We are a small firm that builds research prostheses to order, for one clinic or laboratory at a time, about ten a year.
Our customers want to try muscle-signal control on able-bodied testers before they fit a patient, so we need a motorised right hand on a harness worn on the tester's forearm.

1. Four fingers and a thumb, of adult size: at most 200 mm from the middle fingertip to the wrist end of the palm, and a palm at most 105 mm wide.
2. The empty fingers close fully in 0.5 s.
3. Index finger and thumb pinch with 45 N for a few seconds, and a grip then holds without drawing power.
4. The thumb closes under power, and can stand opposite the fingers or beside them.
5. The pull in each finger is measured, for the controller.
6. The harness takes a forearm up to 75 mm wide and 60 mm high. It goes on without drawing the arm through a ring. The tester's own hand holds the device steady.
7. At most 500 mm from fingertip to rear end, without the battery lead, and at most 1 kg on the arm.
8. It reads seven pairs of skin electrodes and one reference, all with 4 mm snap studs.
9. It runs from the tester's 12 V, 5 A pack, whose stop button must cut the motors.
10. Use is indoors and dry. Whatever wears first in a finger's drive can be changed without stripping that drive.
11. Parts and work cost at most €12,000 a hand. We are a precision workshop with no budget for moulds or press tools, and one fitter assembles each hand with hand tools and a small press.

The designer's answer:

**Half a second and 45 N don't fit one gear ratio**

The pinch is hardest on a stretched finger. The pad lies 81 mm from the knuckle and 41 mm from the middle joint, and the middle joint turns 0.97 times as fast as the knuckle. The knuckle must therefore give 45 N × (81 + 0.97 × 41) mm = 5.4 N·m.

Closing 90° in 0.5 s is 3.14 rad/s. Both together would take 17 W at the joint. A 10 mm motor gives 8 W, or about 4.4 W after 45% of losses. But a finger needs its speed while empty and its force when it has stopped on something, so the drive may change ratio.

| Choice | Options | Decision |
|---|---|---|
| Ratio | One ratio; two ratios | Two. One ratio needs about 31 W of motor per finger, four times what a 10 mm motor gives |
| Place of the drives | On the forearm; in the palm | Palm. Three 460 N cables would press about 1,400 N through the harness |
| Finger drives | Four; three, with ring and little finger sharing | Three. A fourth fits the width, but adds two gearmotors, one more driver and their cost |
| Thumb swing | Powered; set by hand | By hand. It changes between grips, not during one |

**One string, used two ways**

Each module is 20.7 mm square and 58.6 mm long, without the stubs and screw heads behind its rear plate. Its motor drives a first coupler through gears of 23 and 24 teeth. A braided string runs from there through a second coupler to a slider, which pulls the finger's tendon.

- **Speed:** the second coupler stands still and the string wraps round a 2 mm shaft. The slider's 20.3 mm take 1,254° of the first coupler. The ring module needs 22.5 mm and 1,360°, which is about 30,300 rpm at the motor through its 64:1 gearhead. The motor's rated power and torque give 8 W / 1.74 mN·m = 43,900 rpm.
- **Force:** both couplers turn together and the strands twist on each other. I rate the pull at 460 N and stop it at 600 N. On the open finger the tendon's effective arm is about 10 mm, which gives 4.6 and 6 N·m.

The string is laid twice round. At 600 N each of its four strands carries about 163 N of its 540 N.

A dog gear makes the change. A 2 W motor shifts it 1.2 mm, three turns of an M2 screw. Forward, it catches on a tooth of the frame; back, it catches in an idler that the first coupler drives. Halfway it is 0.4 mm deep in both, so the grip is locked without current. The frame's tooth has up to 11° of play there, so a little twist is lost as the lock takes up.

The string's pull ends in a thrust bearing of 830 N static. Two 2 mm dowels then take it into the palm plate, at 600 N / 6.3 mm² = 95 MPa.

**Fingers that curl from one tendon**

A crossed bar couples the middle joint to the knuckle, and the end joint is a fixed bend. A spring opens the finger. A full grip puts an estimated 850 N on the knuckle. A 3 × 7 mm ball bearing bears 130 N, so the knuckle runs on a hardened 3 mm pin in two bronze bushes: 850 N / (2 × 3 × 2 mm²) = 71 MPa, of about 120 that such bronze bears at rest.

Index and middle finger each have their own module. Ring and little finger hang on one tendon over a pulley, so one goes on closing when the other is stopped.

In each fingertip the tendon pulls on a small steel frame. The frame bows and moves a shutter in a light beam.

**A thumb that holds more than it can push**

The thumb uses the fingers' gearmotor, with a worm and a 28-tooth wheel. I rate it at 0.8 N·m at the thumb's base; 61 mN·m × 28 × 0.4 gives nearer 0.7, so the rating must drop to that unless a test shows more. A full pinch puts 45 N × (67 + 0.96 × 34) mm = 4.5 N·m on it, since its end joint is coupled too. So the thumb takes its place, the finger squeezes, and the worm holds. Its lead angle is 5.0°, which locks while friction stays above about 0.08.

The swing turns through 120°, with a detent every 30°. Two disc springs give it friction.

**Carrying the hand under the tester's arm**

A beam runs from the palm plate to a hinged cuff. The tester holds the rounded back cover of the hand. At the cuff, 45 N × 290 mm = 13 N·m bends a section of 36 × 10 mm with 22 MPa. The slotted rails see an estimated 27 MPa. Printed PA12 breaks at about 48 MPa, but screw holes, creep and fatigue aren't in these sums. They must be worked out before release, and the beam deepened if they ask it.

The cuff's upper half opens 70° and carries the tray with its two boards, and a fabric arm band.

**What ten a year asks of the pieces**

| Pieces | Material | Process, and what it asks |
|---|---|---|
| Palm plate, module plates, links, thumb frame | Aluminium 7075-T6 | Milled; inside corners have a cutter's radius |
| Gears, couplers, worm | Steel 16MnCr5 | Turned, the gears hobbed, then case-hardened; seats ground afterwards |
| Lead screws, posts, wrapping shafts | Steel 42CrMo4 | Turned |
| Sensor frames | Steel 42CrMo4 | Milled, with filleted beams |
| Bushes, carriers, caps, worm wheel | Phosphor bronze | Turned; the wheel's teeth cut |
| Coupling bars | Phosphor bronze | Laser-cut from 2 mm sheet, eyes reamed |
| Finger covers | Resin | Printed in halves or sleeves |
| Grip, palm cover, beam, cuff, tray | PA12 | Printed, without tools |
| String guides | Clear PETG | Printed |

Gearmotors, bearings, dowel pins, plug-in motor drivers, the processor module, latch, electrodes and cables are bought.

**Wires across moving joints**

A 60-way flat cable runs from the tray round the arm band, through the cuff and along the beam to a junction board under the grip. From there leads go to seven motors and four tension sensors. The thumb's lead crosses the hand-set swing and the driven base joint on their axes, so it keeps its length.

**Building and restringing**

Modules, fingers and thumb are built on the bench. Modules and fingers are screwed to the palm plate. Strings and tendons follow, then the palm cover, the thumb under the middle module, and beam, cuff and boards. The string is tied round a pin behind the module's rear plate, so a new one is threaded without stripping the gears.

**Check against the brief**

| Need | Verdict |
|---|---|
| 1 Size | Met: 177 of 200 mm long; palm 92 of 105 mm over its screw heads |
| 2 Closing in 0.5 s | Met by calculation on all three modules, if run-up and braking take under 0.31 s; to be tested |
| 3 Pinch of 45 N | Not shown: 5.4 of 6 N·m at stall leaves a tenth for the tendon's friction, which is to be worked out and tested. If it takes more, the tendon needs a longer arm. At the rated 4.6 N·m it is 38 N |
| 3 Holding without power | By the dog lock and the worm; to be tested, with the pull lost to play and string creep |
| 4 Thumb | Met: powered closing, swing set by hand |
| 5 Pull measured | To be tested: the shutter moves only about 0.01 mm at 600 N, in a beam 0.3 mm wide. If noise and drift hide these 3%, the frame must bow more |
| 6 Forearm | Met: oval bore 85 × 68 mm for 75 × 60 mm, opening cuff, grip on the back |
| 7 Length | Met: 448 of 500 mm |
| 7 Mass | Estimated at 800 g; the steel gears and deep beam may bring it near 900 g. To be weighed |
| 8 Electrodes | Fifteen 4 mm snap leads reach the EMG board; the reading is to be tested |
| 9 Supply and stop | 12 V, at most 4 A of the pack's 5 A, with a 5 A fuse; the stop loop switches the motors' rail. To be tested |
| 10 Dry use, restringing | Open gears suit dry use; the string is reached from behind. The middle module's lies close under the beam, which may have to come off first |
| 11 Cost | Not costed: quotes and hours must be added up against €12,000. Three finger drives, the hand-set swing, one main gearmotor type and printed covers serve it |

These weak spots stay open:

- More than about 12 N sideways at the thumb's pad turns the swing, or 8 N with the thumb fully out. A full pinch 16° out of line does that, so the swing needs a lock.
- Strings and tendons are tied to length, with no adjuster; one must be added, or the error they allow worked out.
- The joints have no absolute position sensors, so the hand finds its zeros against stops at power-up; the manual must warn that the fingers then close.
- The cuff's latch catches, but doesn't draw the halves tight; a pad must take up its 0.2 mm of play.
- The life of the twisted string is unknown until it is cycled, which must set when to change it.

design.py (build123d, millimetres) builds the pieces and their assembly, and ends with product, the parts list, where each made piece names the folder of its shop programs. Its other words: bodies: what moves as one, the first standing still; joins: how the copies of a body hold; joints: a tree, each at 0 in the pose drawn; stops: copies that meet at the end of a range; loops: pins that close a linkage; couples: gears, screws, belts and cables; followers: pushed along until they touch; springs: their two ends; cables: drawn only; order: each copy with the way it comes from, and how far; show: about six seconds of the product at work; stands: false if it is held, hung or bolted down; mounted: what a wall, door or bench holds; slings: cloth or cord fast to two bodies; yearly: how many are made in a year; spec: the ratings, loads, sizes and flows of such a product; drives: what moves each axis; tools: tool points with their payload. Part 1 of 4:

FILE: design.py
"""The MSC myoelectric hand on its bypass harness: five digits, three two-speed twisted string drives, a worm-driven thumb."""

import functools
import math

from build123d import *


# Standard parts
PITCH = {1.6: 0.35, 2: 0.4, 2.5: 0.45, 3: 0.5, 4: 0.7, 5.5: 0.5, 10: 0.5}
CLEAR = {1.6: 1.8, 2: 2.2, 2.5: 2.7, 3: 3.4}
CAP_HEAD = {1.6: (3, 1.5), 2: (3.8, 1.5)}  # head, key
SUNK_HEAD = {1.6: (3, 0.9), 2: (4.48, 1.3), 2.5: (5.6, 1.5), 3: (6.72, 2)}  # head, key
MR63, R683, MR85, MR106, THRUST = (3, 6, 2), (3, 7, 2), (5, 8, 2), (6, 10, 3), (5, 10, 4)  # bore, outside, width
AXLE_D, PIN_D, RUNNING, SLIP = 3, 2, 0.03, 0.02  # axles and pins, and how much larger a running and a locating hole are reamed
DOWEL_D = PIN_D + 0.01  # p6; axles and pins are pressed into their seats
AXLE_SEAT, PIN_SEAT, DOWEL_HOLE, PIN_EYE = AXLE_D - 0.02, PIN_D, DOWEL_D + SLIP, PIN_D + 0.07  # PIN_EYE: where a piece turns on a pin
GRIPPING, FLOATING = 0.008, 0.01  # of a ball bearing, only the ring that turns is pressed (k5, N7), which takes 0.005 of its 0.008 to 0.013 of play; the other floats (H7) or is bonded
JOURNAL_D, BIG_JOURNAL_D, WINDER_JOURNAL_D = MR63[0] + 0.005, MR85[0] + GRIPPING, MR106[0] + GRIPPING
GEAR_SEAT_D, BONDED_JOURNAL_D = R683[1] - GRIPPING, R683[0] - SLIP
LEAD_IN, EDGE, SHORT_PIN_L, POCKET_R = 0.3, 0.15, 6.8, 3.2  # EDGE: the lead-in of a thin wall
DOWEL_L, DOWEL_DEPTH, BUSH_PRESS = 6, 2.3, 0.02
SHELL_SCREW, SHELL_SCREW_L, SHELL_HEAD, SHELL_HEAD_HIGH, SHELL_POCKET_D = 1.6, 3, 2.5, 0.9, 2.8
SHELL_SLOT = 0.4  # the thumb shells' rear screw lies in a slot, which takes up the print's scatter in length
INSERT_D, INSERT_L = 4, 4
TAPPING_D, TAPPING_L, TAPPING_PILOT = 2.2, 6.5, 1.7

# Gearmotors: z = 0 is the gearhead's face, the shaft points to -z
NOSE_D, NOSE_L = 5.5, 2  # M5.5 x 0.5 mounting thread
MAIN_D, MAIN_L, MAIN_GEARHEAD, MAIN_SHAFT_D, MAIN_SHAFT_L, MAIN_FLAT, MAIN_FLAT_L = 10, 39.6, 14, 2, 7.5, 0.8, 5
CLUTCH_D, CLUTCH_L, CLUTCH_GEARHEAD, CLUTCH_SHAFT_D, CLUTCH_SHAFT_L = 8, 32, 12, 1.5, 1.9

# Drive module: z runs along the strings from the wrist end, y toward the back of the hand
MODULE_W, MODULE_BOTTOM = 20.7, -6
MODULE_TOP = MODULE_BOTTOM + MODULE_W
REAR_T, FRONT_Z, FRONT_FACE, CLUTCH_FACE = 3.5, 14.5, 19, 22.5
MODULE, PINION_TEETH, COUPLER_TEETH, DOG_TEETH, BACKLASH = 0.4, 23, 24, 24, 0.04
MAIN_ANGLE, CLUTCH_ANGLE = 124, 57.5  # where the motors stand round the strings
POST_X, POST_Y, POST_W, SPIGOT_D, SPIGOT_L = 8, -3.65, 4.7, 3.4, 0.8
POST_CROSS_Z, MODULE_SCREW_DEPTH, POST_TAP_DEPTH, GUIDE_TAP_DEPTH = 12, 5, 5.8, 4
FRONT_MIDDLE, TOP_DOWEL_X, UNDER_DOWEL_X = (FRONT_Z + FRONT_FACE) / 2, 8.3, 5.7  # the dowels take the shear of the palm plate and of the thumb
GEAR_Z, GEAR_W = 3.8, 3  # pinion, first coupler and idler; the wound strings put up to 150 N on the teeth, 1350 MPa on their case-hardened flanks
SHOULDER_D, WINDER_SHOULDER_D, SEAT_LIP_D, GEAR_LIP_D, WINDER_LIP_D = 3.8, 6.8, 5, 6, 9  # touch one ring of a bearing only
PINION_HUB_D, PINION_END, PINION_BORE_DEPTH, SET_SCREW_Z = 6, 14, 6, 11.5
WINDER_Z, END_PLAY = 0.6, 0.2  # the rear bearings of first coupler and pinion float
TAIL_D, TAIL_Z, ANCHOR_SLOT, ANCHOR_FLOOR, ANCHOR_PIN_Z = 5.9, -3.6, 2.5, 0.2, -1.8  # the string is made fast behind the rear plate, where it can be changed
BONDED_SEAT = PIN_D + 0.05  # for the wrapping shaft and the anchor pin, since the quench moves these holes
WRAP_SHAFT_Z, WRAP_Z, WRAP_END, WRAP_ROOM_D, PILOT_D, PILOT_L = 1, 3.3, 11, 5.2, 1.2, 1.2
RING_END, RING_BORE, RING_PLAY, SECOND_GEAR_Z, SECOND_GEAR_END = 7.9, 6.2, 0.04, 7.1, 12.8  # the first coupler's ring runs in the second's bore
TWIST_ROOM_D = 4  # the strings twist inside the second coupler's hollow journal
THRUST_END, THRUST_SEAT_D, THRUST_WASHER, FRONT_BEARING_ROOM = SECOND_GEAR_END + THRUST[2], THRUST[1] + 0.05, 1.2, (7.2, 0.3)
STRING_D, STRING_HOLE, STRING_MOUTH, ANCHOR_R = 0.46, 1, 1.35, 1.9  # braided UHMWPE of 540 N, laid twice round: 600 N put 163 N on each of its four strands
EYE_R, EYE_D, EYE_MOUTH, FAIRLEAD_W, FAIRLEAD_R = 1.45, 1.05, (1.2, 1.5), 1, 1  # mouth: radius and diameter, toward the twist
DOG_D, DOG_BORE, DOGS, DOG_HIGH, DOG_LAND, DOG_PHASE = 8.4, 7.2, 8, 1.1, 0.1, 32  # pointed, so that they find their way in
IDLER_BEARING_Z, IDLER_COLLAR_D, IDLER_RECESS, GEAR_LIP = 3.3, 7.9, (8.2, 0.9), 0.4  # idler and dog gear each run on two bearings: 80 N on each, of 130 N static
DOG_BEARING_Z, DOG_GEAR_Z, DOG_GEAR_W, CLUTCH_TRAVEL = 8.9, 9.2, 3.4, 1.2  # in speed mode; in mid-shift it is 0.4 deep in the idler and 0.4 on the frame's tooth
NOTCHES, NOTCH_ANGLE, NOTCH_DEPTH, LOCK_END, LOCK_Z = 20, 60, 1.1, 14.3, 13.3  # the frame's tooth and the crests between the notches are pointed, so it enters at any angle
CARRIER_Z, CARRIER_NUT_Z, CARRIER_HEAD_Z, CARRIER_END = 8.8, 12.5, 14.4, 17
CARRIER_HEAD, CARRIER_HEAD_R, CARRIER_BLANK_D, CARRIER_PLAY = 4.4, 1.3, 5.3, 0.06  # its square head slides in the front plate
LEAD_SCREW_Z, LEAD_RELIEF, LEAD_RELIEF_D, LEAD_HUB_D, LEAD_HUB = 12.9, 1.3, 1.5, 3.2, (17.9, 20.45)  # the hub lies between a web and the motor's nose
CLUTCH_TAP_DEPTH = 2.5
IDLER_POST_Z, IDLER_POST_END = -4.1, 11  # the carrier slides on its thin end
GUIDE_END, GUIDE_WALL, GUIDE_W, GUIDE_H, GUIDE_EAR_T = FRONT_FACE + MAIN_L, 1.1, 6.4, 4.8, 1.5
GUIDE_SLOT, GUIDE_MOUTH = (29, 56.3, 1.4), 2  # the side slots, from z to z and high, let out the differential's two tendons
SLIDER_L, SLIDER_W, SLIDER_H, SLIDER_SLOT = 10.5, 6, 4.4, 1.2
SLIDER_PIN_AT, SLIDER_PIN_L, SLIDER_WEB, SLIDER_PULLEY_AT = 1.9, 4, (3.6, 4.6), 7.1
PULLEY_D, PULLEY_TREAD_D, PULLEY_STEM, PULLEY_PLAY = 4.6, 3.4, 3, 0.05
SLIDER_Z, SLIDER_CHEEK = GUIDE_END - GUIDE_WALL - SLIDER_L, (SLIDER_H - SLIDER_SLOT) / 2
STROKES = {"index": 20.3, "middle": 20.3, "ring": 22.5}  # of the sliders, for a full closing

# Fingers: x runs toward the tip, z toward the back of the hand
KNUCKLE_Z, TENDON_DROP, CLOSED = 29.5, 8, 90
FINGERS = {  # knuckle x, y, fan, first link, tip beyond the bend
    "index": (-197, -21, 2, 40, 23),
    "middle": (-204, 1, 3, 40, 23),
    "ring": (-197, 23, 7, 40, 18),
    "little": (-190, 44.5, 13, 30, 18),
}
FIRST_LONG, FIRST_SHORT, TIP_LONG, TIP_SHORT = FINGERS["index"][3], FINGERS["little"][3], FINGERS["index"][4], FINGERS["little"][4]
OPEN_BEND = 8  # of the middle joint
GROUND_LINK, GROUND_ANGLE, CRANK_LINK, CRANK_ANGLE = 5.5, 45, 6, 60  # the crossed four-bar
BAR_T, BAR_BOW, BAR_SLOT, BAR_SLOT_END, BAR_NOTCH_END = 2, 0.5, 2.2, -2.2, 13
LONG_BAR, LITTLE_BAR, THUMB_BAR = (2.6, 2.5), (2, 2), (2.6, 2)  # width, and radius of the eyes; the little one is slim, to pass its spring
TONGUE, FORK_IN, FORK_OUT = 3.5, 3.6, 5.6  # half widths
KNUCKLE_R, HEAD_R, JOINT_R, LUG_R = 4, 4.4, 3.6, 2
CRANK_LUG_R = 2.6  # the crank pin carries both bar and tendon
BLOCK_REAR, BLOCK_UNDER, BLOCK_SCREWS, BLOCK_DOWELS = -16, 1, (-13.2, -7.2), ((-10.2, -3.6), (-10.2, 3.6))
BUTTRESS_Z, BUTTRESS_REAR = -3.9, -9.5  # under the block; the closed finger stops on it, and its drive finds its zero from there
BUSH_SEAT, BUSH_FLANGE, FLANGE_ROOM, MIDDLE_BUSH_SEAT = 5, (7, 0.5), 0.4, 4  # bronze, since a full grip puts 850 N on the knuckle and 1070 N on the middle joint
BLOCK_TAP_DEPTH, LEG_T, LEG_R, TENDON_NOTCH = 4.7, 3.8, 3.8, (10, 2.6)  # the leg leads the tendon into the finger's plane
EYELET_D, EYELET_BORE, EYELET_FLANGE = 4, 1.5, (5, 0.8)
ROLLER_D, ROLLER_L, NEAR_ROLLER, FAR_ROLLER = 3.6, 7, (11, -7), (-11.5, -6.3)  # the far one from the middle joint
WEB, ROOF_Z = (-13, -6.5), 2.65  # the spring's legs press under the web and the roof
SLEEVE_SCREWS = {FIRST_LONG: ((12, -4.5), (24, -4)), FIRST_SHORT: ((12, -4), (23.5, -2))}
SLEEVE_HALF, SLEEVE_WALL, SLEEVE_PLAY, SLEEVE_SEAT = 7.5, 1.1, 0.1, 6.7
BACK_CHAMFER, PAD_CHAMFER = 2, 1.4
TIP_R, TIP_BEND, TIP_BACK_SLOPE, TIP_PAD_SLOPE, TIP_END_R = 3.4, 24, 20, 15, 4.2
TIP_BACK, TIP_PAD, TIP_HALF, TIP_ROOM, TIP_SEAT = 4.6, -8.6, 7.4, 5, 4.9
TIP_SLOT, SPRING_SLOT, TIP_ROOF_X, TIP_SLOT_END = 4.2, 4.8, 4.5, 24.9
TIP_NECK = (9.2, 11.5, 3.6)  # from x, to x, width: the slot narrows, for the thread of the shells' screws
TENDON_PIN, TIP_SCREW, LIGHTENING_D = (9.5, -5.4), (9.5, -1.2), 4
SENSOR_ANCHOR, SENSOR_WINDOW = (21.5, -2), (7.4, 7, 1.3)  # between its two pins; window: length, height, corner
SENSOR_L, SENSOR_H, SENSOR_T, SENSOR_PINS = 10, 6, 4, ((8.3, -1.5), (8.3, 1.5))  # on two pins it can't swing
SENSOR_EYE_X, SENSOR_EYE_R, SENSOR_EYE_D, SENSOR_MOUTH = 0.8, 1.2, 1, 1.6
SENSOR_BEAM, SENSOR_RAIL, SENSOR_ROOM_END, SENSOR_FILLETS, SHUTTER_W = (2.3, 3.1), 0.6, 6.6, (0.8, 1.3), 0.8  # fillets: inside, and at the eye's root
BOARD_SEAT_Z, BEAM_TOP_Z, SHUTTER_TOP_Z = 1.6, 1.4, 0.8  # steps in the frame's face
TENDON_D, TENDON_Y, LEAD_D, MOTOR_LEAD_D, THUMB_LEAD_D = 0.7, 1.6, 0.35, 1.8, 2  # the tendon is braided UHMWPE, 900 N; a motor's lead has eight cores of AWG 32
LEAD_Z, LEAD_GROOVE, LEAD_CLAMP, ANVIL_D = 2.1, (6.3, 1.4), (9.5, 11.5, 0.3), 4.4  # the sensor's wires: groove to y and high; clamp from x, to x and gap
SENSOR_PADS = ((0.3, -1.9), (0.3, 1.9), (1.45, 1.9))  # beside the frame's eye
SENSOR_BOARD, SENSOR_BOARD_X, SENSOR_BOARD_NOSE, SENSOR_BOARD_T, LIGHT_X = (6.8, 6.4), 2.7, 1.2, 0.8, 4.6  # the shutter ends in the middle of the light
SPRING_WIRE, SPRING_R, SPRING_TURNS, SPRING_PITCH, SPRING_LEG, SPRING_PRELOAD = 0.6, 2.6, 6, 0.65, 8, 55  # square wire: 21 N mm open, 50 closed

# Palm
PLATE_Z, PLATE_T = KNUCKLE_Z - TENDON_DROP + MODULE_TOP, 4
PLATE_TOP = PLATE_Z + PLATE_T
MODULES = {"index": (-120, -21, 0), "middle": (-120, 1, 0), "ring": (-116, 23.5, 8)}  # wrist end x, y, fan
PLATE_NEAR, PLATE_FAR, PLATE_REAR, PLATE_FRONT, PLATE_TAB = -33, 52, -114.5, -188, -3.5
PLATE_WINDOWS = ((-179, -168, -27.3, -23.3), (-186, -174, -11, -5), (-186, -174, 7.5, 15), (-179, -143, 27, 37.5), (-134, -122, 38, 47))  # behind index and middle finger they only let the plugs through
GRIP_SCREWS_X, GRIP_TAP_DEPTH, GRIP_WALL, GRIP_PLAY, GRIP_CORNER, GRIP_EAR_D = (-181, -147), 3.8, 1.8, 0.25, 8, 8.5
GRIP_ROWS = ((0, 0, 0, 0), (6, 0, 0, 0), (12, 0.8, 0.5, 0.8), (17, 3, 2, 3), (21, 6.5, 5.5, 7), (24, 12, 11, 14), (25.5, 19, 19, 23))  # height; drawn in at front, rear, sides
GRIP_VENTS, GRIP_VENT_D = ((-169, PLATE_Z + 13), (-139, PLATE_Z + 13)), 3  # through both sides
COVER_WALL, COVER_CHAMFER, COVER_FRONT, COVER_NOTCH = 1.5, 8, (-185, -177.5), (-153, 13.5)
COVER_POSTS, COVER_POST_D, COVER_WINDOWS = ((-177.8, -29.9), (-160, 49)), 5.6, ((-183.3, -176.5, 26, 30.5), (-174.5, -156.5, 26, 30.5))
SENSOR_SOCKETS = {name: (-170, -12 + 15 * k) for k, name in enumerate(FINGERS)}
MOTOR_SOCKETS, THUMB_SOCKET = [(-162, -18.5 + 12 * k) for k in range(6)], (-153.5, -17)  # clutch and main motor of each module
SENSOR_WAYS = {"index": (-183, -9), "middle": (-183.5, 11), "ring": (-180, 14), "little": (-177.3, 31)}  # where their leads pass the plate
JUNCTION, JUNCTION_SCREWS, JUNCTION_LIFT = (-174, -140, -25, 48), ((-169, -21), (-145, -21), (-169, 44), (-145, 44)), 6

# Thumb: x runs toward the tip, z away from the palm
SWING_AT, SWING_RANGE, DETENT_STEP, DETENT_R, DETENT_D = (-137, -17.5, 8), 120, 30, 4.2, 2
BARREL_R, BARREL_HALF, STOP_R, STOP_FROM, STOP_GROOVE, STOP_DEPTH = 7, 6, 5.2, 180, 2.2, 1.8
FORK_FLOOR, FORK_PLAY, FORK_LOBE_R, KEY_R = 6.4, 0.05, 2.8, 6  # the swivel is a fork round the wheel; the axle and a key pin go through both its cheeks
BRACKET_R, BRACKET_T, REAR_LUG, FRONT_LUG, BRACKET_PLAY, BRACKET_GAP = 7.2, 4, 4, 6, 0.55, 8
DISC_SPRING = (8, 3.2, 0.5, 0.7)  # outside, bore, thickness, free height; two in series, which a cap in the rear lug draws up until the swing holds
PLUNGER_D, PLUNGER_L, PLUNGER_BALL, PLUNGER_STROKE, PLUNGER_SLOT, PLUNGER_GAP = 4, 9, 2.5, 0.8, (0.6, 0.7), 0.3
THUMB_OFFSET, THUMB_ANGLE, THUMB_FIRST, THUMB_BEND, THUMB_RANGE = 20, 44, 46, 44, (-15, 30)
THUMB_GROUND, THUMB_GROUND_ANGLE, THUMB_CRANK, THUMB_CRANK_ANGLE, THUMB_BAR_T = 5, 60, 5.2, 40, 2
THUMB_IN, THUMB_OUT, THUMB_RAIL, THUMB_TONGUE, THUMB_SLOT = 4.7, 6.7, 3.2, 4.6, (19.5, 36.5, 3.1)
THUMB_SHELL_HOLES, THUMB_SHELL_HOLE_D = ((17, 0), (39, 0)), 1.5
WORM_MODULE, WHEEL_TEETH, WHEEL_W, WORM_D, WORM_NECK_D, WORM_ROOT_W = 0.7, 28, 5, 8, 5.2, 0.48
WHEEL_ANGLE = 90 - sum(THUMB_RANGE) / 2  # where the middle of its working teeth points
THROAT_R, THROAT_DEPTH = 5.5, 0.15  # the hob's pitch radius, and how far it is plunged after its pass; the throat spans the middle 2.5 of the teeth only
WORM_THREAD, WORM_CHAMFER, WORM_HUB_D, WORM_SCREW = (-4.5, 2.7), 0.8, 5.2, (3.6, 30)  # set screw: z, angle
WORM_Z, WORM_LEAD = (WORM_MODULE * WHEEL_TEETH + WORM_D) / 2, math.pi * WORM_MODULE
WORM_ANGLE = math.degrees(math.atan(WORM_MODULE / WORM_D))
MOTOR_BLOCK, CAP_BLOCK, BLOCK_R, WORM_WINDOW = (5.5, 10, 9.5), (-11.5, -7.5, 7.8), 6, 8.4  # blocks: from x, to x, underside; their backs are round
BLOCK_TOP = WORM_Z + BLOCK_R
EAR_R, REAR_EAR_X, FRONT_EAR_X, EAR_ROOT = 2, -9, 7.5, 9.6  # the blocks' undersides meet these ears of the swivel at both ends of the range
CAP_D, CAP_L, SPANNER_D, SPANNER_R, WORM_JOURNAL = 10, 4, 1.2, 2.9, 2
THRUST_BUSH_SEAT, THRUST_BUSH_FLANGE = 6, (7.6, 0.6)
GUARD, GUARD_WALL, GUARD_SCREWS = (-6.2, 11.5, -4.8), 1.2, ((7.2, 3.6), (6.5, -1.6))  # from x, to x, lower edge
GUARD_CORNERS = (5.5, 4)  # rear, front; with the thumb fully out the rear one passes the index module
THUMB_TIP_ROWS = ((4.2, 4.8, -6.6, 6.2), (21, 6.6, -3.6, 6.2), (34, 3.9, -5.6, 6.2), (39.5, 2, -5.2, 5.9), (42, -0.4, -3.2, 5))  # x, back, pad, half width
THUMB_TIP_HOLES, THUMB_TIP_WINDOW, THUMB_TIP_SCREWS = ((23, 1.3), (34, -1)), (15, 0.6, 7, 4.4), ((8.5, 0), (28.5, 1.8), (28.5, -1.7))
FLEX_T, FLEX_W, FLEX_FOLD, FLEX_PEAK = 0.3, 6, (11.8, 20.3), (9.6, 32.3)  # eleven ways of 0.5, two for each phase; its flag is folded up from x to x
THUMB_PLUG, FLEX_GRIP = (4, 3.5, 7.5), 2.5  # the socket on the thumb's lead, and how deep the flexprint is clamped in it
THUMB_TIP_HUB, THUMB_STEP_END, THUMB_SEAT = 2.3, 6.2, 5.5

# Harness
CUFF_X, CUFF_L, CUFF_Z, CUFF_W, CUFF_H, CUFF_SIDE, CUFF_CROWN, BORE = 5, 50, 69, 98, 78, 36, 52, (85, 68)
CUFF_TOP, CUFF_BOTTOM, CUFF_EDGE = CUFF_Z + CUFF_H / 2, CUFF_Z - CUFF_H / 2, 1.5
DOOR_HINGE, DOOR_HINGE_R, DOOR_KNUCKLE, DOOR_SPLIT, DOOR_GAP = (47, CUFF_Z), 4.5, 12, 79.5, 0.3  # the upper half opens, with all that it carries
DOOR_OPEN, DOOR_GAPE, DOOR_HEEL = 70, 45, 7.5  # the faces gape toward the bore, which leaves a blunt lip beside each knuckle, and heels outside stop the open door
DOOR_VENT, DOOR_VENT_D = (CUFF_X + CUFF_L / 2, 84), 4  # in the far wall
CUFF_SCREWS = tuple((CUFF_X + x, y) for x in (9, CUFF_L - 9) for y in (-9, 9))
RIBBON_FLOOR = 35
LATCH_X, LATCH_W, LATCH_PLATE, LATCH_SCREWS, LATCH_PIVOT, LATCH_OPEN = 32, 27, (58.5, 79, 1), (7, 76.3), (-4, 63), 12
KEEPER_Z, KEEPER_SCREWS, KEEPER_HOOK = (80, 85.7), 7, 6.5
BEAM_W, BEAM_TOP, BEAM_T, BEAM_SLOT, BEAM_RISER = 30, 35.5, (12, 15.5), (-98, -24, 13), (-114.3, -104)  # depth at the hand and at the cuff
BEAM_SIDE, BEAM_FOOT_W, BEAM_RAMP, BEAM_TAIL = 9, 36, 14, 12  # below its sides the rails taper to keels
BEAM_Z = BEAM_TOP - BEAM_T[1]
TONGUE_END, TONGUE_T, BEAM_SCREWS = -137, 8, tuple((x, y) for x in (-131.5, -118) for y in (-8, 8))
TRAY, TRAY_TAIL, TRAY_T = (-2, 90, 64), (158, 44), 4.5  # from x, to x, width; the tail's end and width
TRAY_TOP = CUFF_TOP + TRAY_T
TRAY_POSTS, TRAY_POST_H, TAIL_POSTS, TAIL_POST_H, TRAY_POST_D = ((1.5, 28.5), (63.5, 28.5)), 15, ((111, 18), (153, 18)), 12, 6
POST_GUSSET = (8, 10, 2)  # long, high, thick
BAND_X, BAND_W, BAND_R, BAND_FLAT, BAND_T = 57, 46, 36, 12, 1.5
BAND_ENDS, HOOK_W, HOOK_T = (10, -20), 16, 1  # its ends lap under the arm, and hook tape holds them as tight as they are drawn
BAND_Z = CUFF_TOP - BAND_R

# Electronics
BOARD_T = 1.6
BASE_Z, BASE, BASE_MIDDLE = TRAY_TOP + TRAY_POST_H, (-43, 107, 60), (-3, 68, 66)  # from x, to x, width
DRIVER_L, DRIVER_W, DRIVER_ROWS, DRIVER_PINS, STACK = 35.6, 26.7, 24.13, 12, 9.5
GRID, HEADER_PIN, HEADER_PIN_L = 2.54, 0.64, 6  # the usual 0.1 inch header
DRIVERS = tuple((x, y) for x in (-22.2, 85.8) for y in (-15.65, 15.65))
MCU_X, MCU_L, MCU_W, MCU_ROWS, MCU_PINS, MCU_STACK, MCU_CHIP = 33, 52, 54, 48.26, 20, 11, 24
EMG_Z, EMG = TRAY_TOP + TAIL_POST_H, (107.5, 157.5, 44)
RIBBON_W, RIBBON_T, RIBBON_SOCKET, BASE_SOCKET_X, HAND_SOCKET = 30.5, 0.3, (35.5, 4, 4), 1.3, (-143, 6)
RIBBON_FAR, RIBBON_RUN, RIBBON_DROP_X = 36, 100.5, 73
RIBBON_LOOP = (  # its near and far edge, from the socket over the far drivers
    ((0, -15, 143), (1.3, 15.5, 146)), ((-8, -13, 152), (1, 16.5, 159)), ((-22, -4, 155), (-3, 21, 167)),
    ((-35, 13, 153), (-12, 30, 167)), ((-35, 31, 146), (-6, 36, 154)), ((-22, 36, 136), (8.5, 36.5, 138)))
PAD_D, PAD_T, CLIP_D, CLIP_L, CLIP_H, STUD_D = 20, 1, 13, 17, 5.5, 4  # STUD_D: the usual 4 mm ECG snap
ELECTRODES = {  # seven pairs round the wrist: place, roll about the arm, heading of the clip's tail, heading of the pad's tab
    "red": (((-32, -23, 79.5), 60, -50, 25), ((-35, -22, 57), 105, -25, 0), ((-56, 0, 98), 0, 30, 215), ((-61, 21, 95), -25, 25, 180),
            ((-60, 28, 76), -90, 20, 180), ((-60, 21, 57), -135, 20, 180), ((-60, 1, 54), 180, 20, 180)),
    "white": (((-57, -23, 80.5), 60, -22, 190), ((-62, -23, 60), 105, 0, 180), ((-34, -2, 98), 5, 60, 0), ((-38, 22, 93), -30, 30, 100),
              ((-34, 28, 76), -90, 0, 0), ((-34, 21, 57), -135, 0, 0), ((-34, 1, 54), 180, 0, 0), ((-86, 25, 76), -90, 45, 180)),  # three more, and the reference
}
WRIST_Z, WRIST_R, ELECTRODE_LEAD_D, TRUNK_D = 75, 32, 1.1, 4.4
SUPPLY_PLUG, SUPPLY_PADS, SUPPLY_D, WAKE_PAD = (224, 0, 125), ((105, 3), (105, -3)), 1.8, (62, 21)
SUPPLY_DROOP, PLUG_BACK, PLUG_NECK, SHRINK_TUBE = 15, -7, 3, (4, 4.8, 16)  # the shrink tube on its leads: bore, outside, length
TEST_ROW, TEST_PIN, TEST_STRIP_H = (MCU_X, 2.5 - BASE_MIDDLE[2] / 2), (0.5, 3.2), 1.9  # under the base board's near edge
TRIMMER_AT = (135, 3)
LINK_SOCKETS, ELECTRODE_SOCKET = ((14, -17), (119.5, 18.8)), (136.5, 18.9)  # under the base board, and along the EMG board's far edge
SWITCH_AT = (-40.1, -15.65)  # at the base board's front edge


def polar(radius, angle, at=(0, 0)):
    return at[0] + radius * math.cos(math.radians(angle)), at[1] + radius * math.sin(math.radians(angle))


def slope(angle):
    return math.tan(math.radians(angle))


MAIN_AT = polar(MODULE * (COUPLER_TEETH + PINION_TEETH) / 2, MAIN_ANGLE)
CLUTCH_AT = polar(MODULE * (COUPLER_TEETH + DOG_TEETH) / 2, CLUTCH_ANGLE)
CLUTCH_END, MAIN_END = (*CLUTCH_AT, CLUTCH_FACE + CLUTCH_L), (*MAIN_AT, FRONT_FACE + MAIN_L)
MOTOR_WAYS = (("index", CLUTCH_END, (-177.3, -25.3)), ("index", MAIN_END, (-181, -9.5)), ("middle", CLUTCH_END, (-177.5, -6.5)),
              ("middle", MAIN_END, (-181.5, 9)), ("ring", CLUTCH_END, (-175.5, 29)), ("ring", MAIN_END, (-176.8, 33)))
POSTS = ((-POST_X, POST_Y), (POST_X, POST_Y))
GROUND_PIN, CRANK_PIN = polar(GROUND_LINK, GROUND_ANGLE), polar(CRANK_LINK, -CRANK_ANGLE)
THUMB_CRANK_PIN = polar(THUMB_CRANK, -THUMB_CRANK_ANGLE)
SUBTRACT = dict(mode=Mode.SUBTRACT)
FROM_Z = dict(align=(Align.CENTER, Align.CENTER, Align.MIN))
TO_Z = dict(align=(Align.CENTER, Align.CENTER, Align.MAX))


# Sketches and tools that many pieces share


def belt(*wheels):
    """The outline that runs anticlockwise round circles (x, y, r): r > 0 a lobe, r < 0 a hollow, 0 a corner."""
    ways = []
    for (x0, y0, r0), (x1, y1, r1) in zip(wheels, wheels[1:] + wheels[:1]):
        ways.append(math.degrees(math.atan2(y1 - y0, x1 - x0) - math.acos((r0 - r1) / math.hypot(x1 - x0, y1 - y0))))
    with BuildSketch() as sketch:
        with BuildLine():
            for k, (x, y, r) in enumerate(wheels):
                come, go, after = ways[k - 1], ways[k], wheels[(k + 1) % len(wheels)]
                if r:
                    turn = (go - come) % 360 if r > 0 else -((come - go) % 360)
                    ThreePointArc(polar(r, come, (x, y)), polar(r, come + turn / 2, (x, y)), polar(r, go, (x, y)))
                Line(polar(r, go, (x, y)), polar(after[2], go, after[:2]))
        make_face()
    return sketch.sketch


def corners(*points):
    """A polygon whose corners (x, y, r) are rounded by r."""
    with BuildSketch() as sketch:
        Polygon(*[p[:2] for p in points], align=None)
        for p in points:
            if len(p) > 2 and p[2]:
                fillet(sketch.vertices().sort_by_distance((p[0], p[1], 0))[0], p[2])
    return sketch.sketch


def patch(x0, x1, y0, y1, r=0):
    return corners((x0, y0, r), (x1, y0, r), (x1, y1, r), (x0, y1, r))


def circles(d, *points):
    with BuildSketch() as sketch:
        with Locations(*points):
            Circle(d / 2)
    return sketch.sketch


def block(x0, x1, y0, y1, z0, z1):
    return Solid.make_box(x1 - x0, y1 - y0, z1 - z0, Plane((x0, y0, z0)))


def at_z(z):
    return Plane.XY.offset(z)


def at_y(y):
    """Sketch x and y are X and Z; it extrudes toward -Y."""
    return Plane.XZ.offset(-y)


def at_x(x):
    return Plane.YZ.offset(x)


def turned(*profile):
    """A body of revolution about Z from points (diameter, z)."""
    with BuildPart() as body:
        with BuildSketch(Plane.XZ):
            Polygon(*[(d / 2, z) for d, z in profile], align=None)
        revolve(axis=Axis.Z)
    return body.part


def core_drill(d):
    return round(d - PITCH[d], 2)


def drill_point(d):
    return d / 2 / slope(59)


def tapped(d, depth):
    """A blind tapped hole down from z = 0; the core hole goes 1.6 pitches further."""
    floor = depth + 1.6 * PITCH[d]
    return turned((0, 0), (d, 0), (d, -depth), (core_drill(d), -depth), (core_drill(d), -floor), (0, -floor - drill_point(core_drill(d))))


def reamed(d, depth):
    """A blind reamed hole down from z = 0; the drill goes 0.5 further."""
    pilot = round(d, 1) - 0.1
    return turned((0, 0), (d, 0), (d, -depth), (pilot, -depth), (pilot, -depth - 0.5), (0, -depth - 0.5 - drill_point(pilot)))


def sunk(d, depth):
    """A countersunk clearance hole down from z = 0."""
    head = SUNK_HEAD[d][0]
    return turned((0, 0), (head, 0), (CLEAR[d], (CLEAR[d] - head) / 2), (CLEAR[d], -depth), (0, -depth))


def seat(d, depth, lead_in=LEAD_IN):
    """A seat down from z = 0, with its lead-in."""
    return turned((0, 0), (d + 2 * lead_in, 0), (d, -lead_in), (d, -depth), (0, -depth))


def dowel_hole():
    """A blind locating hole down from z = 0, with its lead-in."""
    return reamed(DOWEL_HOLE, DOWEL_DEPTH) + seat(DOWEL_HOLE, 2 * LEAD_IN)


def facing(point, way):
    return Location(Plane(point, z_dir=way))


def pin_seats(d, half, *points, side=1):
    """Holes along Y through a link, with a lead-in on the side that their pins come from."""
    return [facing((x, side * half, z), (0, side, 0)) * seat(d, 2 * half) for x, z in points]


def teeth(module, count, lift=0):
    """An involute gear's outline, with a tooth on +X; lift is how far the hob stands off."""
    pitch_r = module * count / 2
    base_r, tip_r, root_r = pitch_r * math.cos(math.radians(20)), pitch_r + module, pitch_r - 1.25 * module + lift
    involute = lambda r: math.degrees(math.tan(a := math.acos(min(base_r / r, 1))) - a)
    half = lambda r: math.degrees((math.pi * module - BACKLASH + 4 * lift * slope(20)) / 4 / pitch_r) + involute(pitch_r) - involute(r)
    with BuildSketch() as sketch:
        with BuildLine():
            for k in range(count):
                a = 360 * k / count
                for side in (-1, 1):
                    ThreePointArc(*[polar(r, a + side * half(r)) for r in (root_r, pitch_r + lift / 2, tip_r)])
                Line(polar(tip_r, a - half(tip_r)), polar(tip_r, a + half(tip_r)))
                Line(polar(root_r, a + half(root_r)), polar(root_r, a + 360 / count - half(root_r)))
        make_face()
    return sketch.sketch


def blank_d(module, count):
    return module * (count + 2)


def shell_section(x, back, pad, half):
    """A finger's cross-section: a rectangle with its four edges bevelled."""
    a, b = min(BACK_CHAMFER, (back - pad) / 3), min(PAD_CHAMFER, (back - pad) / 4)
    return at_x(x) * corners((-half + b, pad), (half - b, pad), (half, pad + b), (half, back - a), (half - a, back), (-half + a, back), (-half, back - a), (-half, pad + b))


def shell_screw_hole(seat_y):
    """Clearance hole and head pocket along +Z, for a screw whose head bears at that height."""
    return turned((0, 0), (CLEAR[SHELL_SCREW], 0), (CLEAR[SHELL_SCREW], seat_y), (SHELL_POCKET_D, seat_y), (SHELL_POCKET_D, 10), (0, 10))


def shell_screw_slot(seat_y):
    """The same hole and pocket, drawn out along X."""
    with BuildPart() as slot:
        for d, z in ((CLEAR[SHELL_SCREW], 0), (SHELL_POCKET_D, seat_y)):
            with BuildSketch(at_z(z)):
                SlotCenterToCenter(SHELL_SLOT, d)
            extrude(amount=10 - z)
    return slot.part


# Drive module


def module_outline():
    return patch(-MODULE_W / 2, MODULE_W / 2, MODULE_BOTTOM, MODULE_TOP, 1)


def carrier_head(more=0):
    half = (CARRIER_HEAD + more) / 2
    return patch(-half, half, -half, half, CARRIER_HEAD_R)


FRONT_DOWELS = [((side * x, y, FRONT_MIDDLE), (0, out, 0)) for x, y, out in ((TOP_DOWEL_X, MODULE_TOP, 1), (UNDER_DOWEL_X, MODULE_BOTTOM, -1)) for side in (-1, 1)]
CLUTCH_CORE_Z = CLUTCH_FACE - CLUTCH_TAP_DEPTH - 1.6 * PITCH[NOSE_D]


def wedge(high):
    """The section of the frame's tooth and of the notches that it catches in; its point lies on the origin."""
    half = high * slope(NOTCH_ANGLE / 2)
    return corners((0, 0), (half, high), (-half, high))


def make_front_plate():
    with BuildPart() as plate:
        extrude(at_z(FRONT_Z) * module_outline(), FRONT_FACE - FRONT_Z)
        extrude(at_z(FRONT_FACE) * circles(CLUTCH_D, CLUTCH_AT), CLUTCH_FACE - FRONT_FACE)
        for x, y in POSTS:
            extrude(at_z(REAR_T) * patch(x - POST_W / 2, x + POST_W / 2, y - POST_W / 2, y + POST_W / 2, 1), FRONT_Z - REAR_T)
        extrude(at_z(REAR_T) * circles(SPIGOT_D, *POSTS), -SPIGOT_L)
        extrude(Pos(CLUTCH_AT[0], 0, LOCK_Z) * (at_y(MODULE_TOP) * wedge(FRONT_Z - LOCK_Z)), MODULE_TOP - CLUTCH_AT[1] - GEAR_LIP_D / 2, dir=(0, -1, 0))
        with Locations(facing((0, 0, FRONT_Z), (0, 0, -1))):
            add(seat(THRUST_SEAT_D, THRUST_END - FRONT_Z), **SUBTRACT)  # its floor takes the strings' whole pull
        with Locations((0, 0, FRONT_FACE)):
            add(seat(MR85[1] + FLOATING, FRONT_FACE - FRONT_Z), **SUBTRACT)
        extrude(at_z(FRONT_Z) * circles(NOSE_D, MAIN_AT), FRONT_FACE - FRONT_Z, **SUBTRACT)
        extrude(Pos(*CLUTCH_AT, FRONT_Z) * carrier_head(CARRIER_PLAY), CARRIER_END - FRONT_Z, **SUBTRACT)  # the clutch finds its zero on this floor
        for d, z in ((CLEAR[2], FRONT_Z), (LEAD_HUB_D + 0.05, LEAD_HUB[0]), (core_drill(NOSE_D), CLUTCH_CORE_Z), (NOSE_D, CLUTCH_FACE - CLUTCH_TAP_DEPTH)):
            extrude(at_z(z) * circles(d, CLUTCH_AT), CLUTCH_FACE - z, **SUBTRACT)
        with Locations(*[facing((x, y, REAR_T - SPIGOT_L), (0, 0, -1)) for x, y in POSTS]):
            add(tapped(2, POST_TAP_DEPTH), **SUBTRACT)
        with Locations(*[(x, y, FRONT_FACE) for x, y in POSTS]):
            add(tapped(1.6, GUIDE_TAP_DEPTH), **SUBTRACT)
        extrude(at_y(POST_Y) * circles(2, *[(x, POST_CROSS_Z) for x, _ in POSTS]), POST_W, both=True, **SUBTRACT)
        with Locations(facing((0, MODULE_TOP, FRONT_MIDDLE), (0, 1, 0))):
            add(tapped(2, MODULE_SCREW_DEPTH), **SUBTRACT)
        with Locations(*[facing(*dowel) for dowel in FRONT_DOWELS]):
            add(dowel_hole(), **SUBTRACT)
    return plate.part


JOURNAL_END, IDLER_FLOOR = REAR_T - MR63[2], REAR_T - IDLER_RECESS[1]
REAR_SEATS = {  # place, diameter, depth, lead-in, lip
    "pinion": (MAIN_AT, MR63[1] + FLOATING, REAR_T - JOURNAL_END + END_PLAY, LEAD_IN, SEAT_LIP_D),
    "first coupler": ((0, 0), MR106[1] + FLOATING, REAR_T - WINDER_Z + END_PLAY, EDGE, WINDER_LIP_D),
}


def make_rear_plate():
    with BuildPart() as plate:
        extrude(module_outline(), REAR_T)
        for at, d, depth, lead_in, lip in REAR_SEATS.values():
            with Locations((*at, REAR_T)):
                add(seat(d, depth, lead_in), **SUBTRACT)
            extrude(circles(lip, at), REAR_T, **SUBTRACT)
        extrude(at_z(IDLER_FLOOR) * circles(IDLER_RECESS[0], CLUTCH_AT), IDLER_RECESS[1], **SUBTRACT)
        extrude(circles(AXLE_SEAT, CLUTCH_AT), REAR_T, **SUBTRACT)
        extrude(circles(CLEAR[2], *POSTS), REAR_T, **SUBTRACT)
        extrude(at_z(REAR_T) * circles(SPIGOT_D + 0.1, *POSTS), -SPIGOT_L - 0.2, **SUBTRACT)
        with Locations(facing((0, MODULE_TOP, REAR_T / 2), (0, 1, 0))):
            add(tapped(2, MODULE_SCREW_DEPTH), **SUBTRACT)
    return plate.part


def journal(d=JOURNAL_D):
    """The pinion's rear journal and shoulder."""
    return (MR63[0] - 2 * LEAD_IN, JOURNAL_END), (d, JOURNAL_END + LEAD_IN), (d, REAR_T), (SHOULDER_D, REAR_T), (SHOULDER_D, GEAR_Z)


def make_pinion():
    """Its teeth are case-hardened like those that they drive; the hub stays soft for the set screw's thread."""
    with BuildPart() as pinion:
        add(turned((0, JOURNAL_END), *journal(), (PINION_HUB_D, GEAR_Z), (PINION_HUB_D, PINION_END - LEAD_IN), (PINION_HUB_D - 2 * LEAD_IN, PINION_END), (0, PINION_END)))
        extrude(at_z(GEAR_Z) * teeth(MODULE, PINION_TEETH), GEAR_W)
        with Locations((0, 0, PINION_END)):
            add(reamed(MAIN_SHAFT_D + RUNNING, PINION_BORE_DEPTH), **SUBTRACT)
        extrude(Plane.YZ * circles(2, (0, SET_SCREW_Z)), PINION_HUB_D, both=True, **SUBTRACT)
    return pinion.part


ANCHORS, EYES = ((-ANCHOR_R, 0), (ANCHOR_R, 0)), ((-EYE_R, 0), (EYE_R, 0))


def flare(d):
    """A hole's mouth, opened by a drill's point and tumbled, so that a cord doesn't chafe."""
    return turned((0, 1), (d, 1), (d, 0), (0, -drill_point(d)))


GEAR_END, RING_D, WINDER_SHOULDER = GEAR_Z + GEAR_W, RING_BORE - RING_PLAY, WINDER_Z + MR106[2]


def winder_tail(d=WINDER_JOURNAL_D):
    """The first coupler's tail, journal and shoulder; the bearing slips over the tail."""
    return ((TAIL_D - 2 * LEAD_IN, TAIL_Z), (TAIL_D, TAIL_Z + LEAD_IN), (TAIL_D, WINDER_Z - LEAD_IN), (d, WINDER_Z), (d, WINDER_SHOULDER),
            (WINDER_SHOULDER_D, WINDER_SHOULDER), (WINDER_SHOULDER_D, GEAR_Z))


def winder_ring(d=RING_D):
    return (d - 2 * EDGE, RING_END), (d, RING_END - EDGE), (d, GEAR_END)


def make_first_coupler():
    """The string's bight lies over a pin in the tail's slot. Its ends take two turns round that pin before they are tied, which leaves 60 N for the knot."""
    with BuildPart() as coupler:
        add(turned((0, TAIL_Z), *winder_tail(), *winder_ring()[::-1], (0, RING_END)))
        extrude(at_z(GEAR_Z) * teeth(MODULE, COUPLER_TEETH), GEAR_W)
        extrude(at_z(WRAP_Z) * circles(WRAP_ROOM_D, (0, 0)), RING_END, **SUBTRACT)
        extrude(at_z(WRAP_SHAFT_Z) * circles(BONDED_SEAT, (0, 0)), RING_END, **SUBTRACT)  # the strings draw its floor against the shaft
        add(block(-TAIL_D, TAIL_D, -ANCHOR_SLOT / 2, ANCHOR_SLOT / 2, TAIL_Z, ANCHOR_FLOOR), **SUBTRACT)
        add(pin_seats(BONDED_SEAT, TAIL_D / 2, (0, ANCHOR_PIN_Z)), **SUBTRACT)
        extrude(circles(STRING_HOLE, *ANCHORS), WRAP_Z, **SUBTRACT)
        with Locations(*[facing((x, y, z), (0, 0, side)) for x, y in ANCHORS for z, side in ((ANCHOR_FLOOR, -1), (WRAP_Z, 1))]):
            add(flare(STRING_MOUTH), **SUBTRACT)
    return coupler.part


def wrapping_shaft_profile():
    end = WRAP_END + PILOT_L
    return (PILOT_D - 2 * EDGE, end), (PILOT_D, end - EDGE), (PILOT_D, WRAP_END), (PIN_D, WRAP_END)


def make_wrapping_shaft():
    """Turned to length: its shoulder passes the first coupler's pull on to the second."""
    with BuildPart() as shaft:
        add(turned((0, WRAP_END + PILOT_L), *wrapping_shaft_profile(), (PIN_D, WRAP_SHAFT_Z + EDGE), (PIN_D - 2 * EDGE, WRAP_SHAFT_Z), (0, WRAP_SHAFT_Z)))
    return shaft.part


def second_journal(d=BIG_JOURNAL_D):
    return (d - 2 * EDGE, FRONT_FACE), (d, FRONT_FACE - EDGE), (d, SECOND_GEAR_END)


def fairlead():
    """An eye's mouth on z = 0, rounded to both sides that the strings come from, so that they slide over no edge."""
    rows = [polar(FAIRLEAD_R, angle) for angle in (10, 30, 45, 60, 75, 90)]
    with BuildPart() as mouth:
        for short, high in rows:
            with BuildSketch(at_z(FAIRLEAD_R - high)):
                SlotCenterToCenter(2 * (FAIRLEAD_R - short), FAIRLEAD_W, rotation=90)
        loft()
    return mouth.part


EYE_MOUTHS = ((-EYE_MOUTH[0], 0), (EYE_MOUTH[0], 0))


def make_second_coupler():
    """Its eyes are hardened and polished."""
    with BuildPart() as coupler:
        extrude(at_z(SECOND_GEAR_Z) * teeth(MODULE, COUPLER_TEETH), SECOND_GEAR_END - SECOND_GEAR_Z)
        add(turned((0, SECOND_GEAR_END), *second_journal()[::-1], (0, FRONT_FACE)))
        with Locations(facing((0, 0, SECOND_GEAR_Z), (0, 0, -1))):
            add(seat(RING_BORE, WRAP_END - SECOND_GEAR_Z, EDGE), **SUBTRACT)
        extrude(at_z(SECOND_GEAR_END) * circles(TWIST_ROOM_D, (0, 0)), FRONT_FACE - SECOND_GEAR_END, **SUBTRACT)
        extrude(circles(PILOT_D + 0.05, (0, 0)), SECOND_GEAR_END, **SUBTRACT)
        extrude(circles(EYE_D, *EYES), SECOND_GEAR_END, **SUBTRACT)
        with Locations(*[(x, y, WRAP_END) for x, y in EYES]):
            add(fairlead(), **SUBTRACT)
        with Locations(*[(x, y, SECOND_GEAR_END) for x, y in EYE_MOUTHS]):
            add(flare(EYE_MOUTH[1]), **SUBTRACT)
    return coupler.part


@functools.cache
def pointed_dogs():
    """They stand on z = 0. The wound strings always press the upright flanks together; the sloping backs lead them in."""
    with BuildPart() as dog:
        extrude(Plane.YZ * corners((0, 0), (0, DOG_HIGH), (-DOG_LAND, DOG_HIGH), (-DOG_LAND - DOG_HIGH, 0)), DOG_D, dir=(1, 0, 0))
        add(ring(DOG_BORE, DOG_D, 0, DOG_HIGH), mode=Mode.INTERSECT)
    return [Rot(0, 0, 360 * k / DOGS) * dog.part for k in range(DOGS)]


DOG_GEAR_LIP, SEAT_EDGE = DOG_BEARING_Z + 2 * R683[2], (DOG_BORE - GEAR_SEAT_D) / 2


def make_idler():
    with BuildPart() as idler:
        extrude(at_z(GEAR_Z) * teeth(MODULE, DOG_TEETH), GEAR_W)
        extrude(at_z(GEAR_Z) * circles(IDLER_COLLAR_D, (0, 0)), IDLER_BEARING_Z - GEAR_LIP - GEAR_Z)
        with Locations((0, 0, GEAR_END)):
            add(seat(GEAR_SEAT_D, GEAR_END - IDLER_BEARING_Z, SEAT_EDGE), **SUBTRACT)
            add(pointed_dogs())
        extrude(circles(GEAR_LIP_D, (0, 0)), FRONT_Z, **SUBTRACT)
    return idler.part


def make_dog_gear():
    with BuildPart() as gear:
        extrude(at_z(DOG_GEAR_Z) * teeth(MODULE, DOG_TEETH), DOG_GEAR_W)
        extrude(at_z(DOG_GEAR_Z) * circles(DOG_D, (0, 0)), LOCK_END - DOG_GEAR_Z)
        with Locations(Pos(0, 0, DOG_GEAR_Z) * Rot(180, 0, 0)):
            add(seat(GEAR_SEAT_D, DOG_GEAR_LIP - DOG_GEAR_Z, SEAT_EDGE), **SUBTRACT)
            add(pointed_dogs())
        extrude(circles(GEAR_LIP_D, (0, 0)), FRONT_Z, **SUBTRACT)
        for k in range(NOTCHES):
            extrude(Rot(0, 0, 360 * k / NOTCHES) * Pos(0, 0, LOCK_END - NOTCH_DEPTH) * (at_x(GEAR_LIP_D / 2 - 0.5) * wedge(NOTCH_DEPTH)), DOG_D / 2, **SUBTRACT)
    return gear.part


def carrier_profile():
    d = BONDED_JOURNAL_D
    return (d - 2 * EDGE, CARRIER_Z), (d, CARRIER_Z + EDGE), (d, DOG_GEAR_LIP), (SHOULDER_D, DOG_GEAR_LIP), (SHOULDER_D, CARRIER_HEAD_Z), (CARRIER_BLANK_D, CARRIER_HEAD_Z)

def make_carrier():
    """It slides on the idler's post and in the front plate, so that the thread takes no side load."""
    with BuildPart() as carrier:
        add(turned((0, CARRIER_Z), *carrier_profile(), (CARRIER_BLANK_D, CARRIER_END - LEAD_IN), (CARRIER_BLANK_D - 2 * LEAD_IN, CARRIER_END), (0, CARRIER_END)))
        extrude(carrier_head(), CARRIER_END, mode=Mode.INTERSECT)
        extrude(circles(2, (0, 0)), CARRIER_END, **SUBTRACT)
        extrude(circles(PIN_D + RUNNING, (0, 0)), CARRIER_NUT_Z, **SUBTRACT)
    return carrier.part


def post_front():
    d, step = BONDED_JOURNAL_D, IDLER_BEARING_Z + 2 * R683[2]
    return ((PIN_D - 2 * LEAD_IN, IDLER_POST_END), (PIN_D, IDLER_POST_END - LEAD_IN), (PIN_D, step), (d - 2 * LEAD_IN, step), (d, step - LEAD_IN),
            (d, IDLER_BEARING_Z), (SHOULDER_D, IDLER_BEARING_Z))


def post_rear():
    return (AXLE_D - 2 * LEAD_IN, IDLER_POST_Z), (AXLE_D, IDLER_POST_Z + LEAD_IN), (AXLE_D, IDLER_FLOOR), (SHOULDER_D, IDLER_FLOOR)


def make_idler_post():
    """Pressed home on its collar, which sets the dogs' engagement."""
    with BuildPart() as post:
        add(turned((0, IDLER_POST_Z), *post_rear(), *post_front()[::-1], (0, IDLER_POST_END)))
    return post.part


CLUTCH_SHAFT_END = CLUTCH_FACE - NOSE_L - CLUTCH_SHAFT_L


def lead_screw_tip():
    return (2 - 2 * LEAD_IN, LEAD_SCREW_Z), (2, LEAD_SCREW_Z + LEAD_IN)


def make_lead_screw():
    hub, end = LEAD_HUB
    with BuildPart() as screw:
        add(turned((0, LEAD_SCREW_Z), *lead_screw_tip(), (2, hub - LEAD_RELIEF), (LEAD_RELIEF_D, hub - LEAD_RELIEF), (LEAD_RELIEF_D, hub), (LEAD_HUB_D, hub), (LEAD_HUB_D, end), (0, end)))
        extrude(at_z(CLUTCH_SHAFT_END) * circles(CLUTCH_SHAFT_D + 0.05, (0, 0)), CLUTCH_SHAFT_L, **SUBTRACT)
    return screw.part


def make_guide():
    half_w, half_h = GUIDE_W / 2 + GUIDE_WALL, GUIDE_H / 2 + GUIDE_WALL
    with BuildPart() as guide:
        extrude(at_z(FRONT_FACE) * patch(-half_w, half_w, -half_h, half_h, 1), GUIDE_END - FRONT_FACE)
        extrude(at_z(FRONT_FACE) * patch(-MODULE_W / 2, MODULE_W / 2, MODULE_BOTTOM + 0.2, 0, 1), GUIDE_EAR_T)
        extrude(at_z(FRONT_FACE) * circles(CLEAR[1.6], *POSTS), GUIDE_EAR_T, **SUBTRACT)
        extrude(at_z(FRONT_FACE) * circles(MAIN_D + 0.3, MAIN_AT), GUIDE_END - FRONT_FACE, **SUBTRACT)  # nests against the main motor
        extrude(at_z(FRONT_FACE) * circles(FRONT_BEARING_ROOM[0], (0, 0)), FRONT_BEARING_ROOM[1], **SUBTRACT)  # it touches the bearing's outer ring only
        add(block(-GUIDE_W / 2, GUIDE_W / 2, -GUIDE_H / 2, GUIDE_H / 2, FRONT_FACE, GUIDE_END - GUIDE_WALL), **SUBTRACT)
        add(block(-GUIDE_W / 2, GUIDE_W / 2, -GUIDE_MOUTH / 2, GUIDE_MOUTH / 2, FRONT_FACE, GUIDE_END), **SUBTRACT)
        add(block(-half_w, half_w, -GUIDE_SLOT[2] / 2, GUIDE_SLOT[2] / 2, *GUIDE_SLOT[:2]), **SUBTRACT)
    return guide.part


def make_slider():
    """A double fork; x runs toward the fingers. The strings loop round its pin, the tendon round its pulley."""
    with BuildPart() as slider:
        extrude(patch(0, SLIDER_L, -SLIDER_W / 2, SLIDER_W / 2, 1), SLIDER_H)
        for x0, x1 in ((0, SLIDER_WEB[0]), (SLIDER_WEB[1], SLIDER_L)):
            add(block(x0, x1, -SLIDER_W, SLIDER_W, SLIDER_CHEEK, SLIDER_H - SLIDER_CHEEK), **SUBTRACT)
        with Locations((SLIDER_PIN_AT, 0, SLIDER_H)):
            add(seat(PIN_SEAT, SLIDER_H), **SUBTRACT)
        extrude(circles(PULLEY_STEM, (SLIDER_PULLEY_AT, 0)), SLIDER_CHEEK, **SUBTRACT)
        extrude(at_z(SLIDER_H) * circles(PULLEY_D, (SLIDER_PULLEY_AT, 0)), -SLIDER_CHEEK, **SUBTRACT)
    return slider.part


def pulley_profile():
    """Stem and head run in the slider's two cheeks, the tread lies between them."""
    stem, head, low, high = PULLEY_STEM - PULLEY_PLAY, PULLEY_D - PULLEY_PLAY, SLIDER_CHEEK, SLIDER_H - SLIDER_CHEEK
    return (stem - 2 * LEAD_IN, 0), (stem, LEAD_IN), (stem, low), (PULLEY_TREAD_D, low), (PULLEY_TREAD_D, high), (head, high), (head, SLIDER_H)


def make_pulley():
    with BuildPart() as pulley:
        add(turned((0, 0), *pulley_profile(), (0, SLIDER_H)))
    return pulley.part


# Fingers


def buttress():
    """Its front lies along the first link's underside when the finger is closed."""
    x, z = NEAR_ROLLER
    normal = math.degrees(math.atan2(z, x) - math.acos((HEAD_R - LUG_R) / math.hypot(x, z))) - CLOSED
    x, z = polar(HEAD_R, normal)
    return (-HEAD_R, BLOCK_UNDER), (BUTTRESS_REAR, BLOCK_UNDER), (x + (z - BUTTRESS_Z) * slope(normal), BUTTRESS_Z), (-HEAD_R, z + (x + HEAD_R) / slope(normal))


def make_knuckle_block():
    top, foot = PLATE_Z - KNUCKLE_Z, buttress()[2]
    with BuildPart() as knuckle:
        extrude(Plane.XZ * belt((0, 0, KNUCKLE_R), (*GROUND_PIN, LUG_R + 0.2), (-HEAD_R, top, 0), (*foot, 0)), TONGUE, both=True)
        add(block(BLOCK_REAR, -HEAD_R, -FORK_OUT, FORK_OUT, BLOCK_UNDER, top))  # its front face is the open finger's stop
        extrude(Plane.XZ * corners(*buttress()), FORK_OUT, both=True)
        add(block(BLOCK_REAR, BLOCK_REAR + LEG_T, -TONGUE, TONGUE, -TENDON_DROP - LEG_R, BLOCK_UNDER))
        extrude(Plane.XZ * patch(BAR_SLOT_END, 10, -10, 10), BAR_SLOT / 2, both=True, **SUBTRACT)
        add(pin_seats(AXLE_SEAT, TONGUE, (0, 0)) + pin_seats(PIN_SEAT, TONGUE, GROUND_PIN), **SUBTRACT)
        extrude(at_x(BLOCK_REAR) * circles(EYELET_D + 0.05, (0, -TENDON_DROP)), LEG_T, **SUBTRACT)
        with Locations(*[(x, 0, top) for x in BLOCK_SCREWS]):
            add(tapped(2.5, BLOCK_TAP_DEPTH), **SUBTRACT)
        with Locations(*[(x, y, top) for x, y in BLOCK_DOWELS]):
            add(dowel_hole(), **SUBTRACT)
    return knuckle.part


def rollers(length):
    return NEAR_ROLLER, (length + FAR_ROLLER[0], FAR_ROLLER[1])


def link_channel(length):
    """The room between the cheeks, in plan: all of it, and its parts behind and before the web."""
    return [patch(x0, x1, -FORK_IN, FORK_IN, POCKET_R) for x0, x1 in ((-8, length + 7.2), (-8, length + WEB[0]), (length + WEB[1], length + 7.2))]


def bush_seats(half):
    """Through both cheeks, with room for the flanges."""
    flange, high = BUSH_FLANGE
    return [facing((0, side * half, 0), (0, side, 0)) * turned((0, 0), (flange + FLANGE_ROOM, 0), (flange + FLANGE_ROOM, -high), (BUSH_SEAT, -high), (BUSH_SEAT, -half), (0, -half)) for side in (-1, 1)]


def first_link(length):
    channel, *through = link_channel(length)
    near, far = rollers(length)
    with BuildPart() as link:
        extrude(Plane.XZ * belt((0, 0, HEAD_R), (*near, LUG_R), (*far, LUG_R), (length, 0, JOINT_R), (1 - HEAD_R, HEAD_R - 1, 1)), FORK_OUT, both=True)
        extrude(at_z(ROOF_Z) * channel, -15, **SUBTRACT)
        for room in through:
            extrude(room, HEAD_R + 1, **SUBTRACT)
        add(bush_seats(FORK_OUT), **SUBTRACT)
        add(pin_seats(AXLE_SEAT, FORK_OUT, (length, 0)) + pin_seats(PIN_SEAT, FORK_OUT, near, far), **SUBTRACT)
        extrude(Plane.XZ * circles(SHELL_SCREW, *SLEEVE_SCREWS[length]), FORK_OUT, both=True, **SUBTRACT)
    return link.part


def make_first_link():
    return first_link(FIRST_LONG)


def make_little_first_link():
    return first_link(FIRST_SHORT)


BUSH_BORE, BUSH_L = AXLE_D + RUNNING, FORK_OUT - FORK_IN


def knuckle_bush_profile():
    d, (flange, high) = BUSH_SEAT + BUSH_PRESS, BUSH_FLANGE
    return (d - 2 * LEAD_IN, 0), (d, LEAD_IN), (d, BUSH_L - high), (flange, BUSH_L - high), (flange, BUSH_L)


def make_knuckle_bush():
    with BuildPart() as bush:
        add(turned((BUSH_BORE, 0), *knuckle_bush_profile(), (BUSH_BORE, BUSH_L)))
    return bush.part


def make_middle_bush():
    """It spans the tip link's slot, and is the spring's arbor too."""
    with BuildPart() as bush:
        Cylinder((MIDDLE_BUSH_SEAT + BUSH_PRESS) / 2, 2 * TONGUE)
        chamfer(bush.edges().filter_by(GeomType.CIRCLE), EDGE)
        Hole(BUSH_BORE / 2)
    return bush.part


def lead_groove(x0, x1):
    """The sensor's wires run in the shells' -Y wall, away from tendon, bar and rollers."""
    out, high = LEAD_GROOVE
    return block(x0, x1, -out, 0, LEAD_Z - high / 2, LEAD_Z + high / 2)
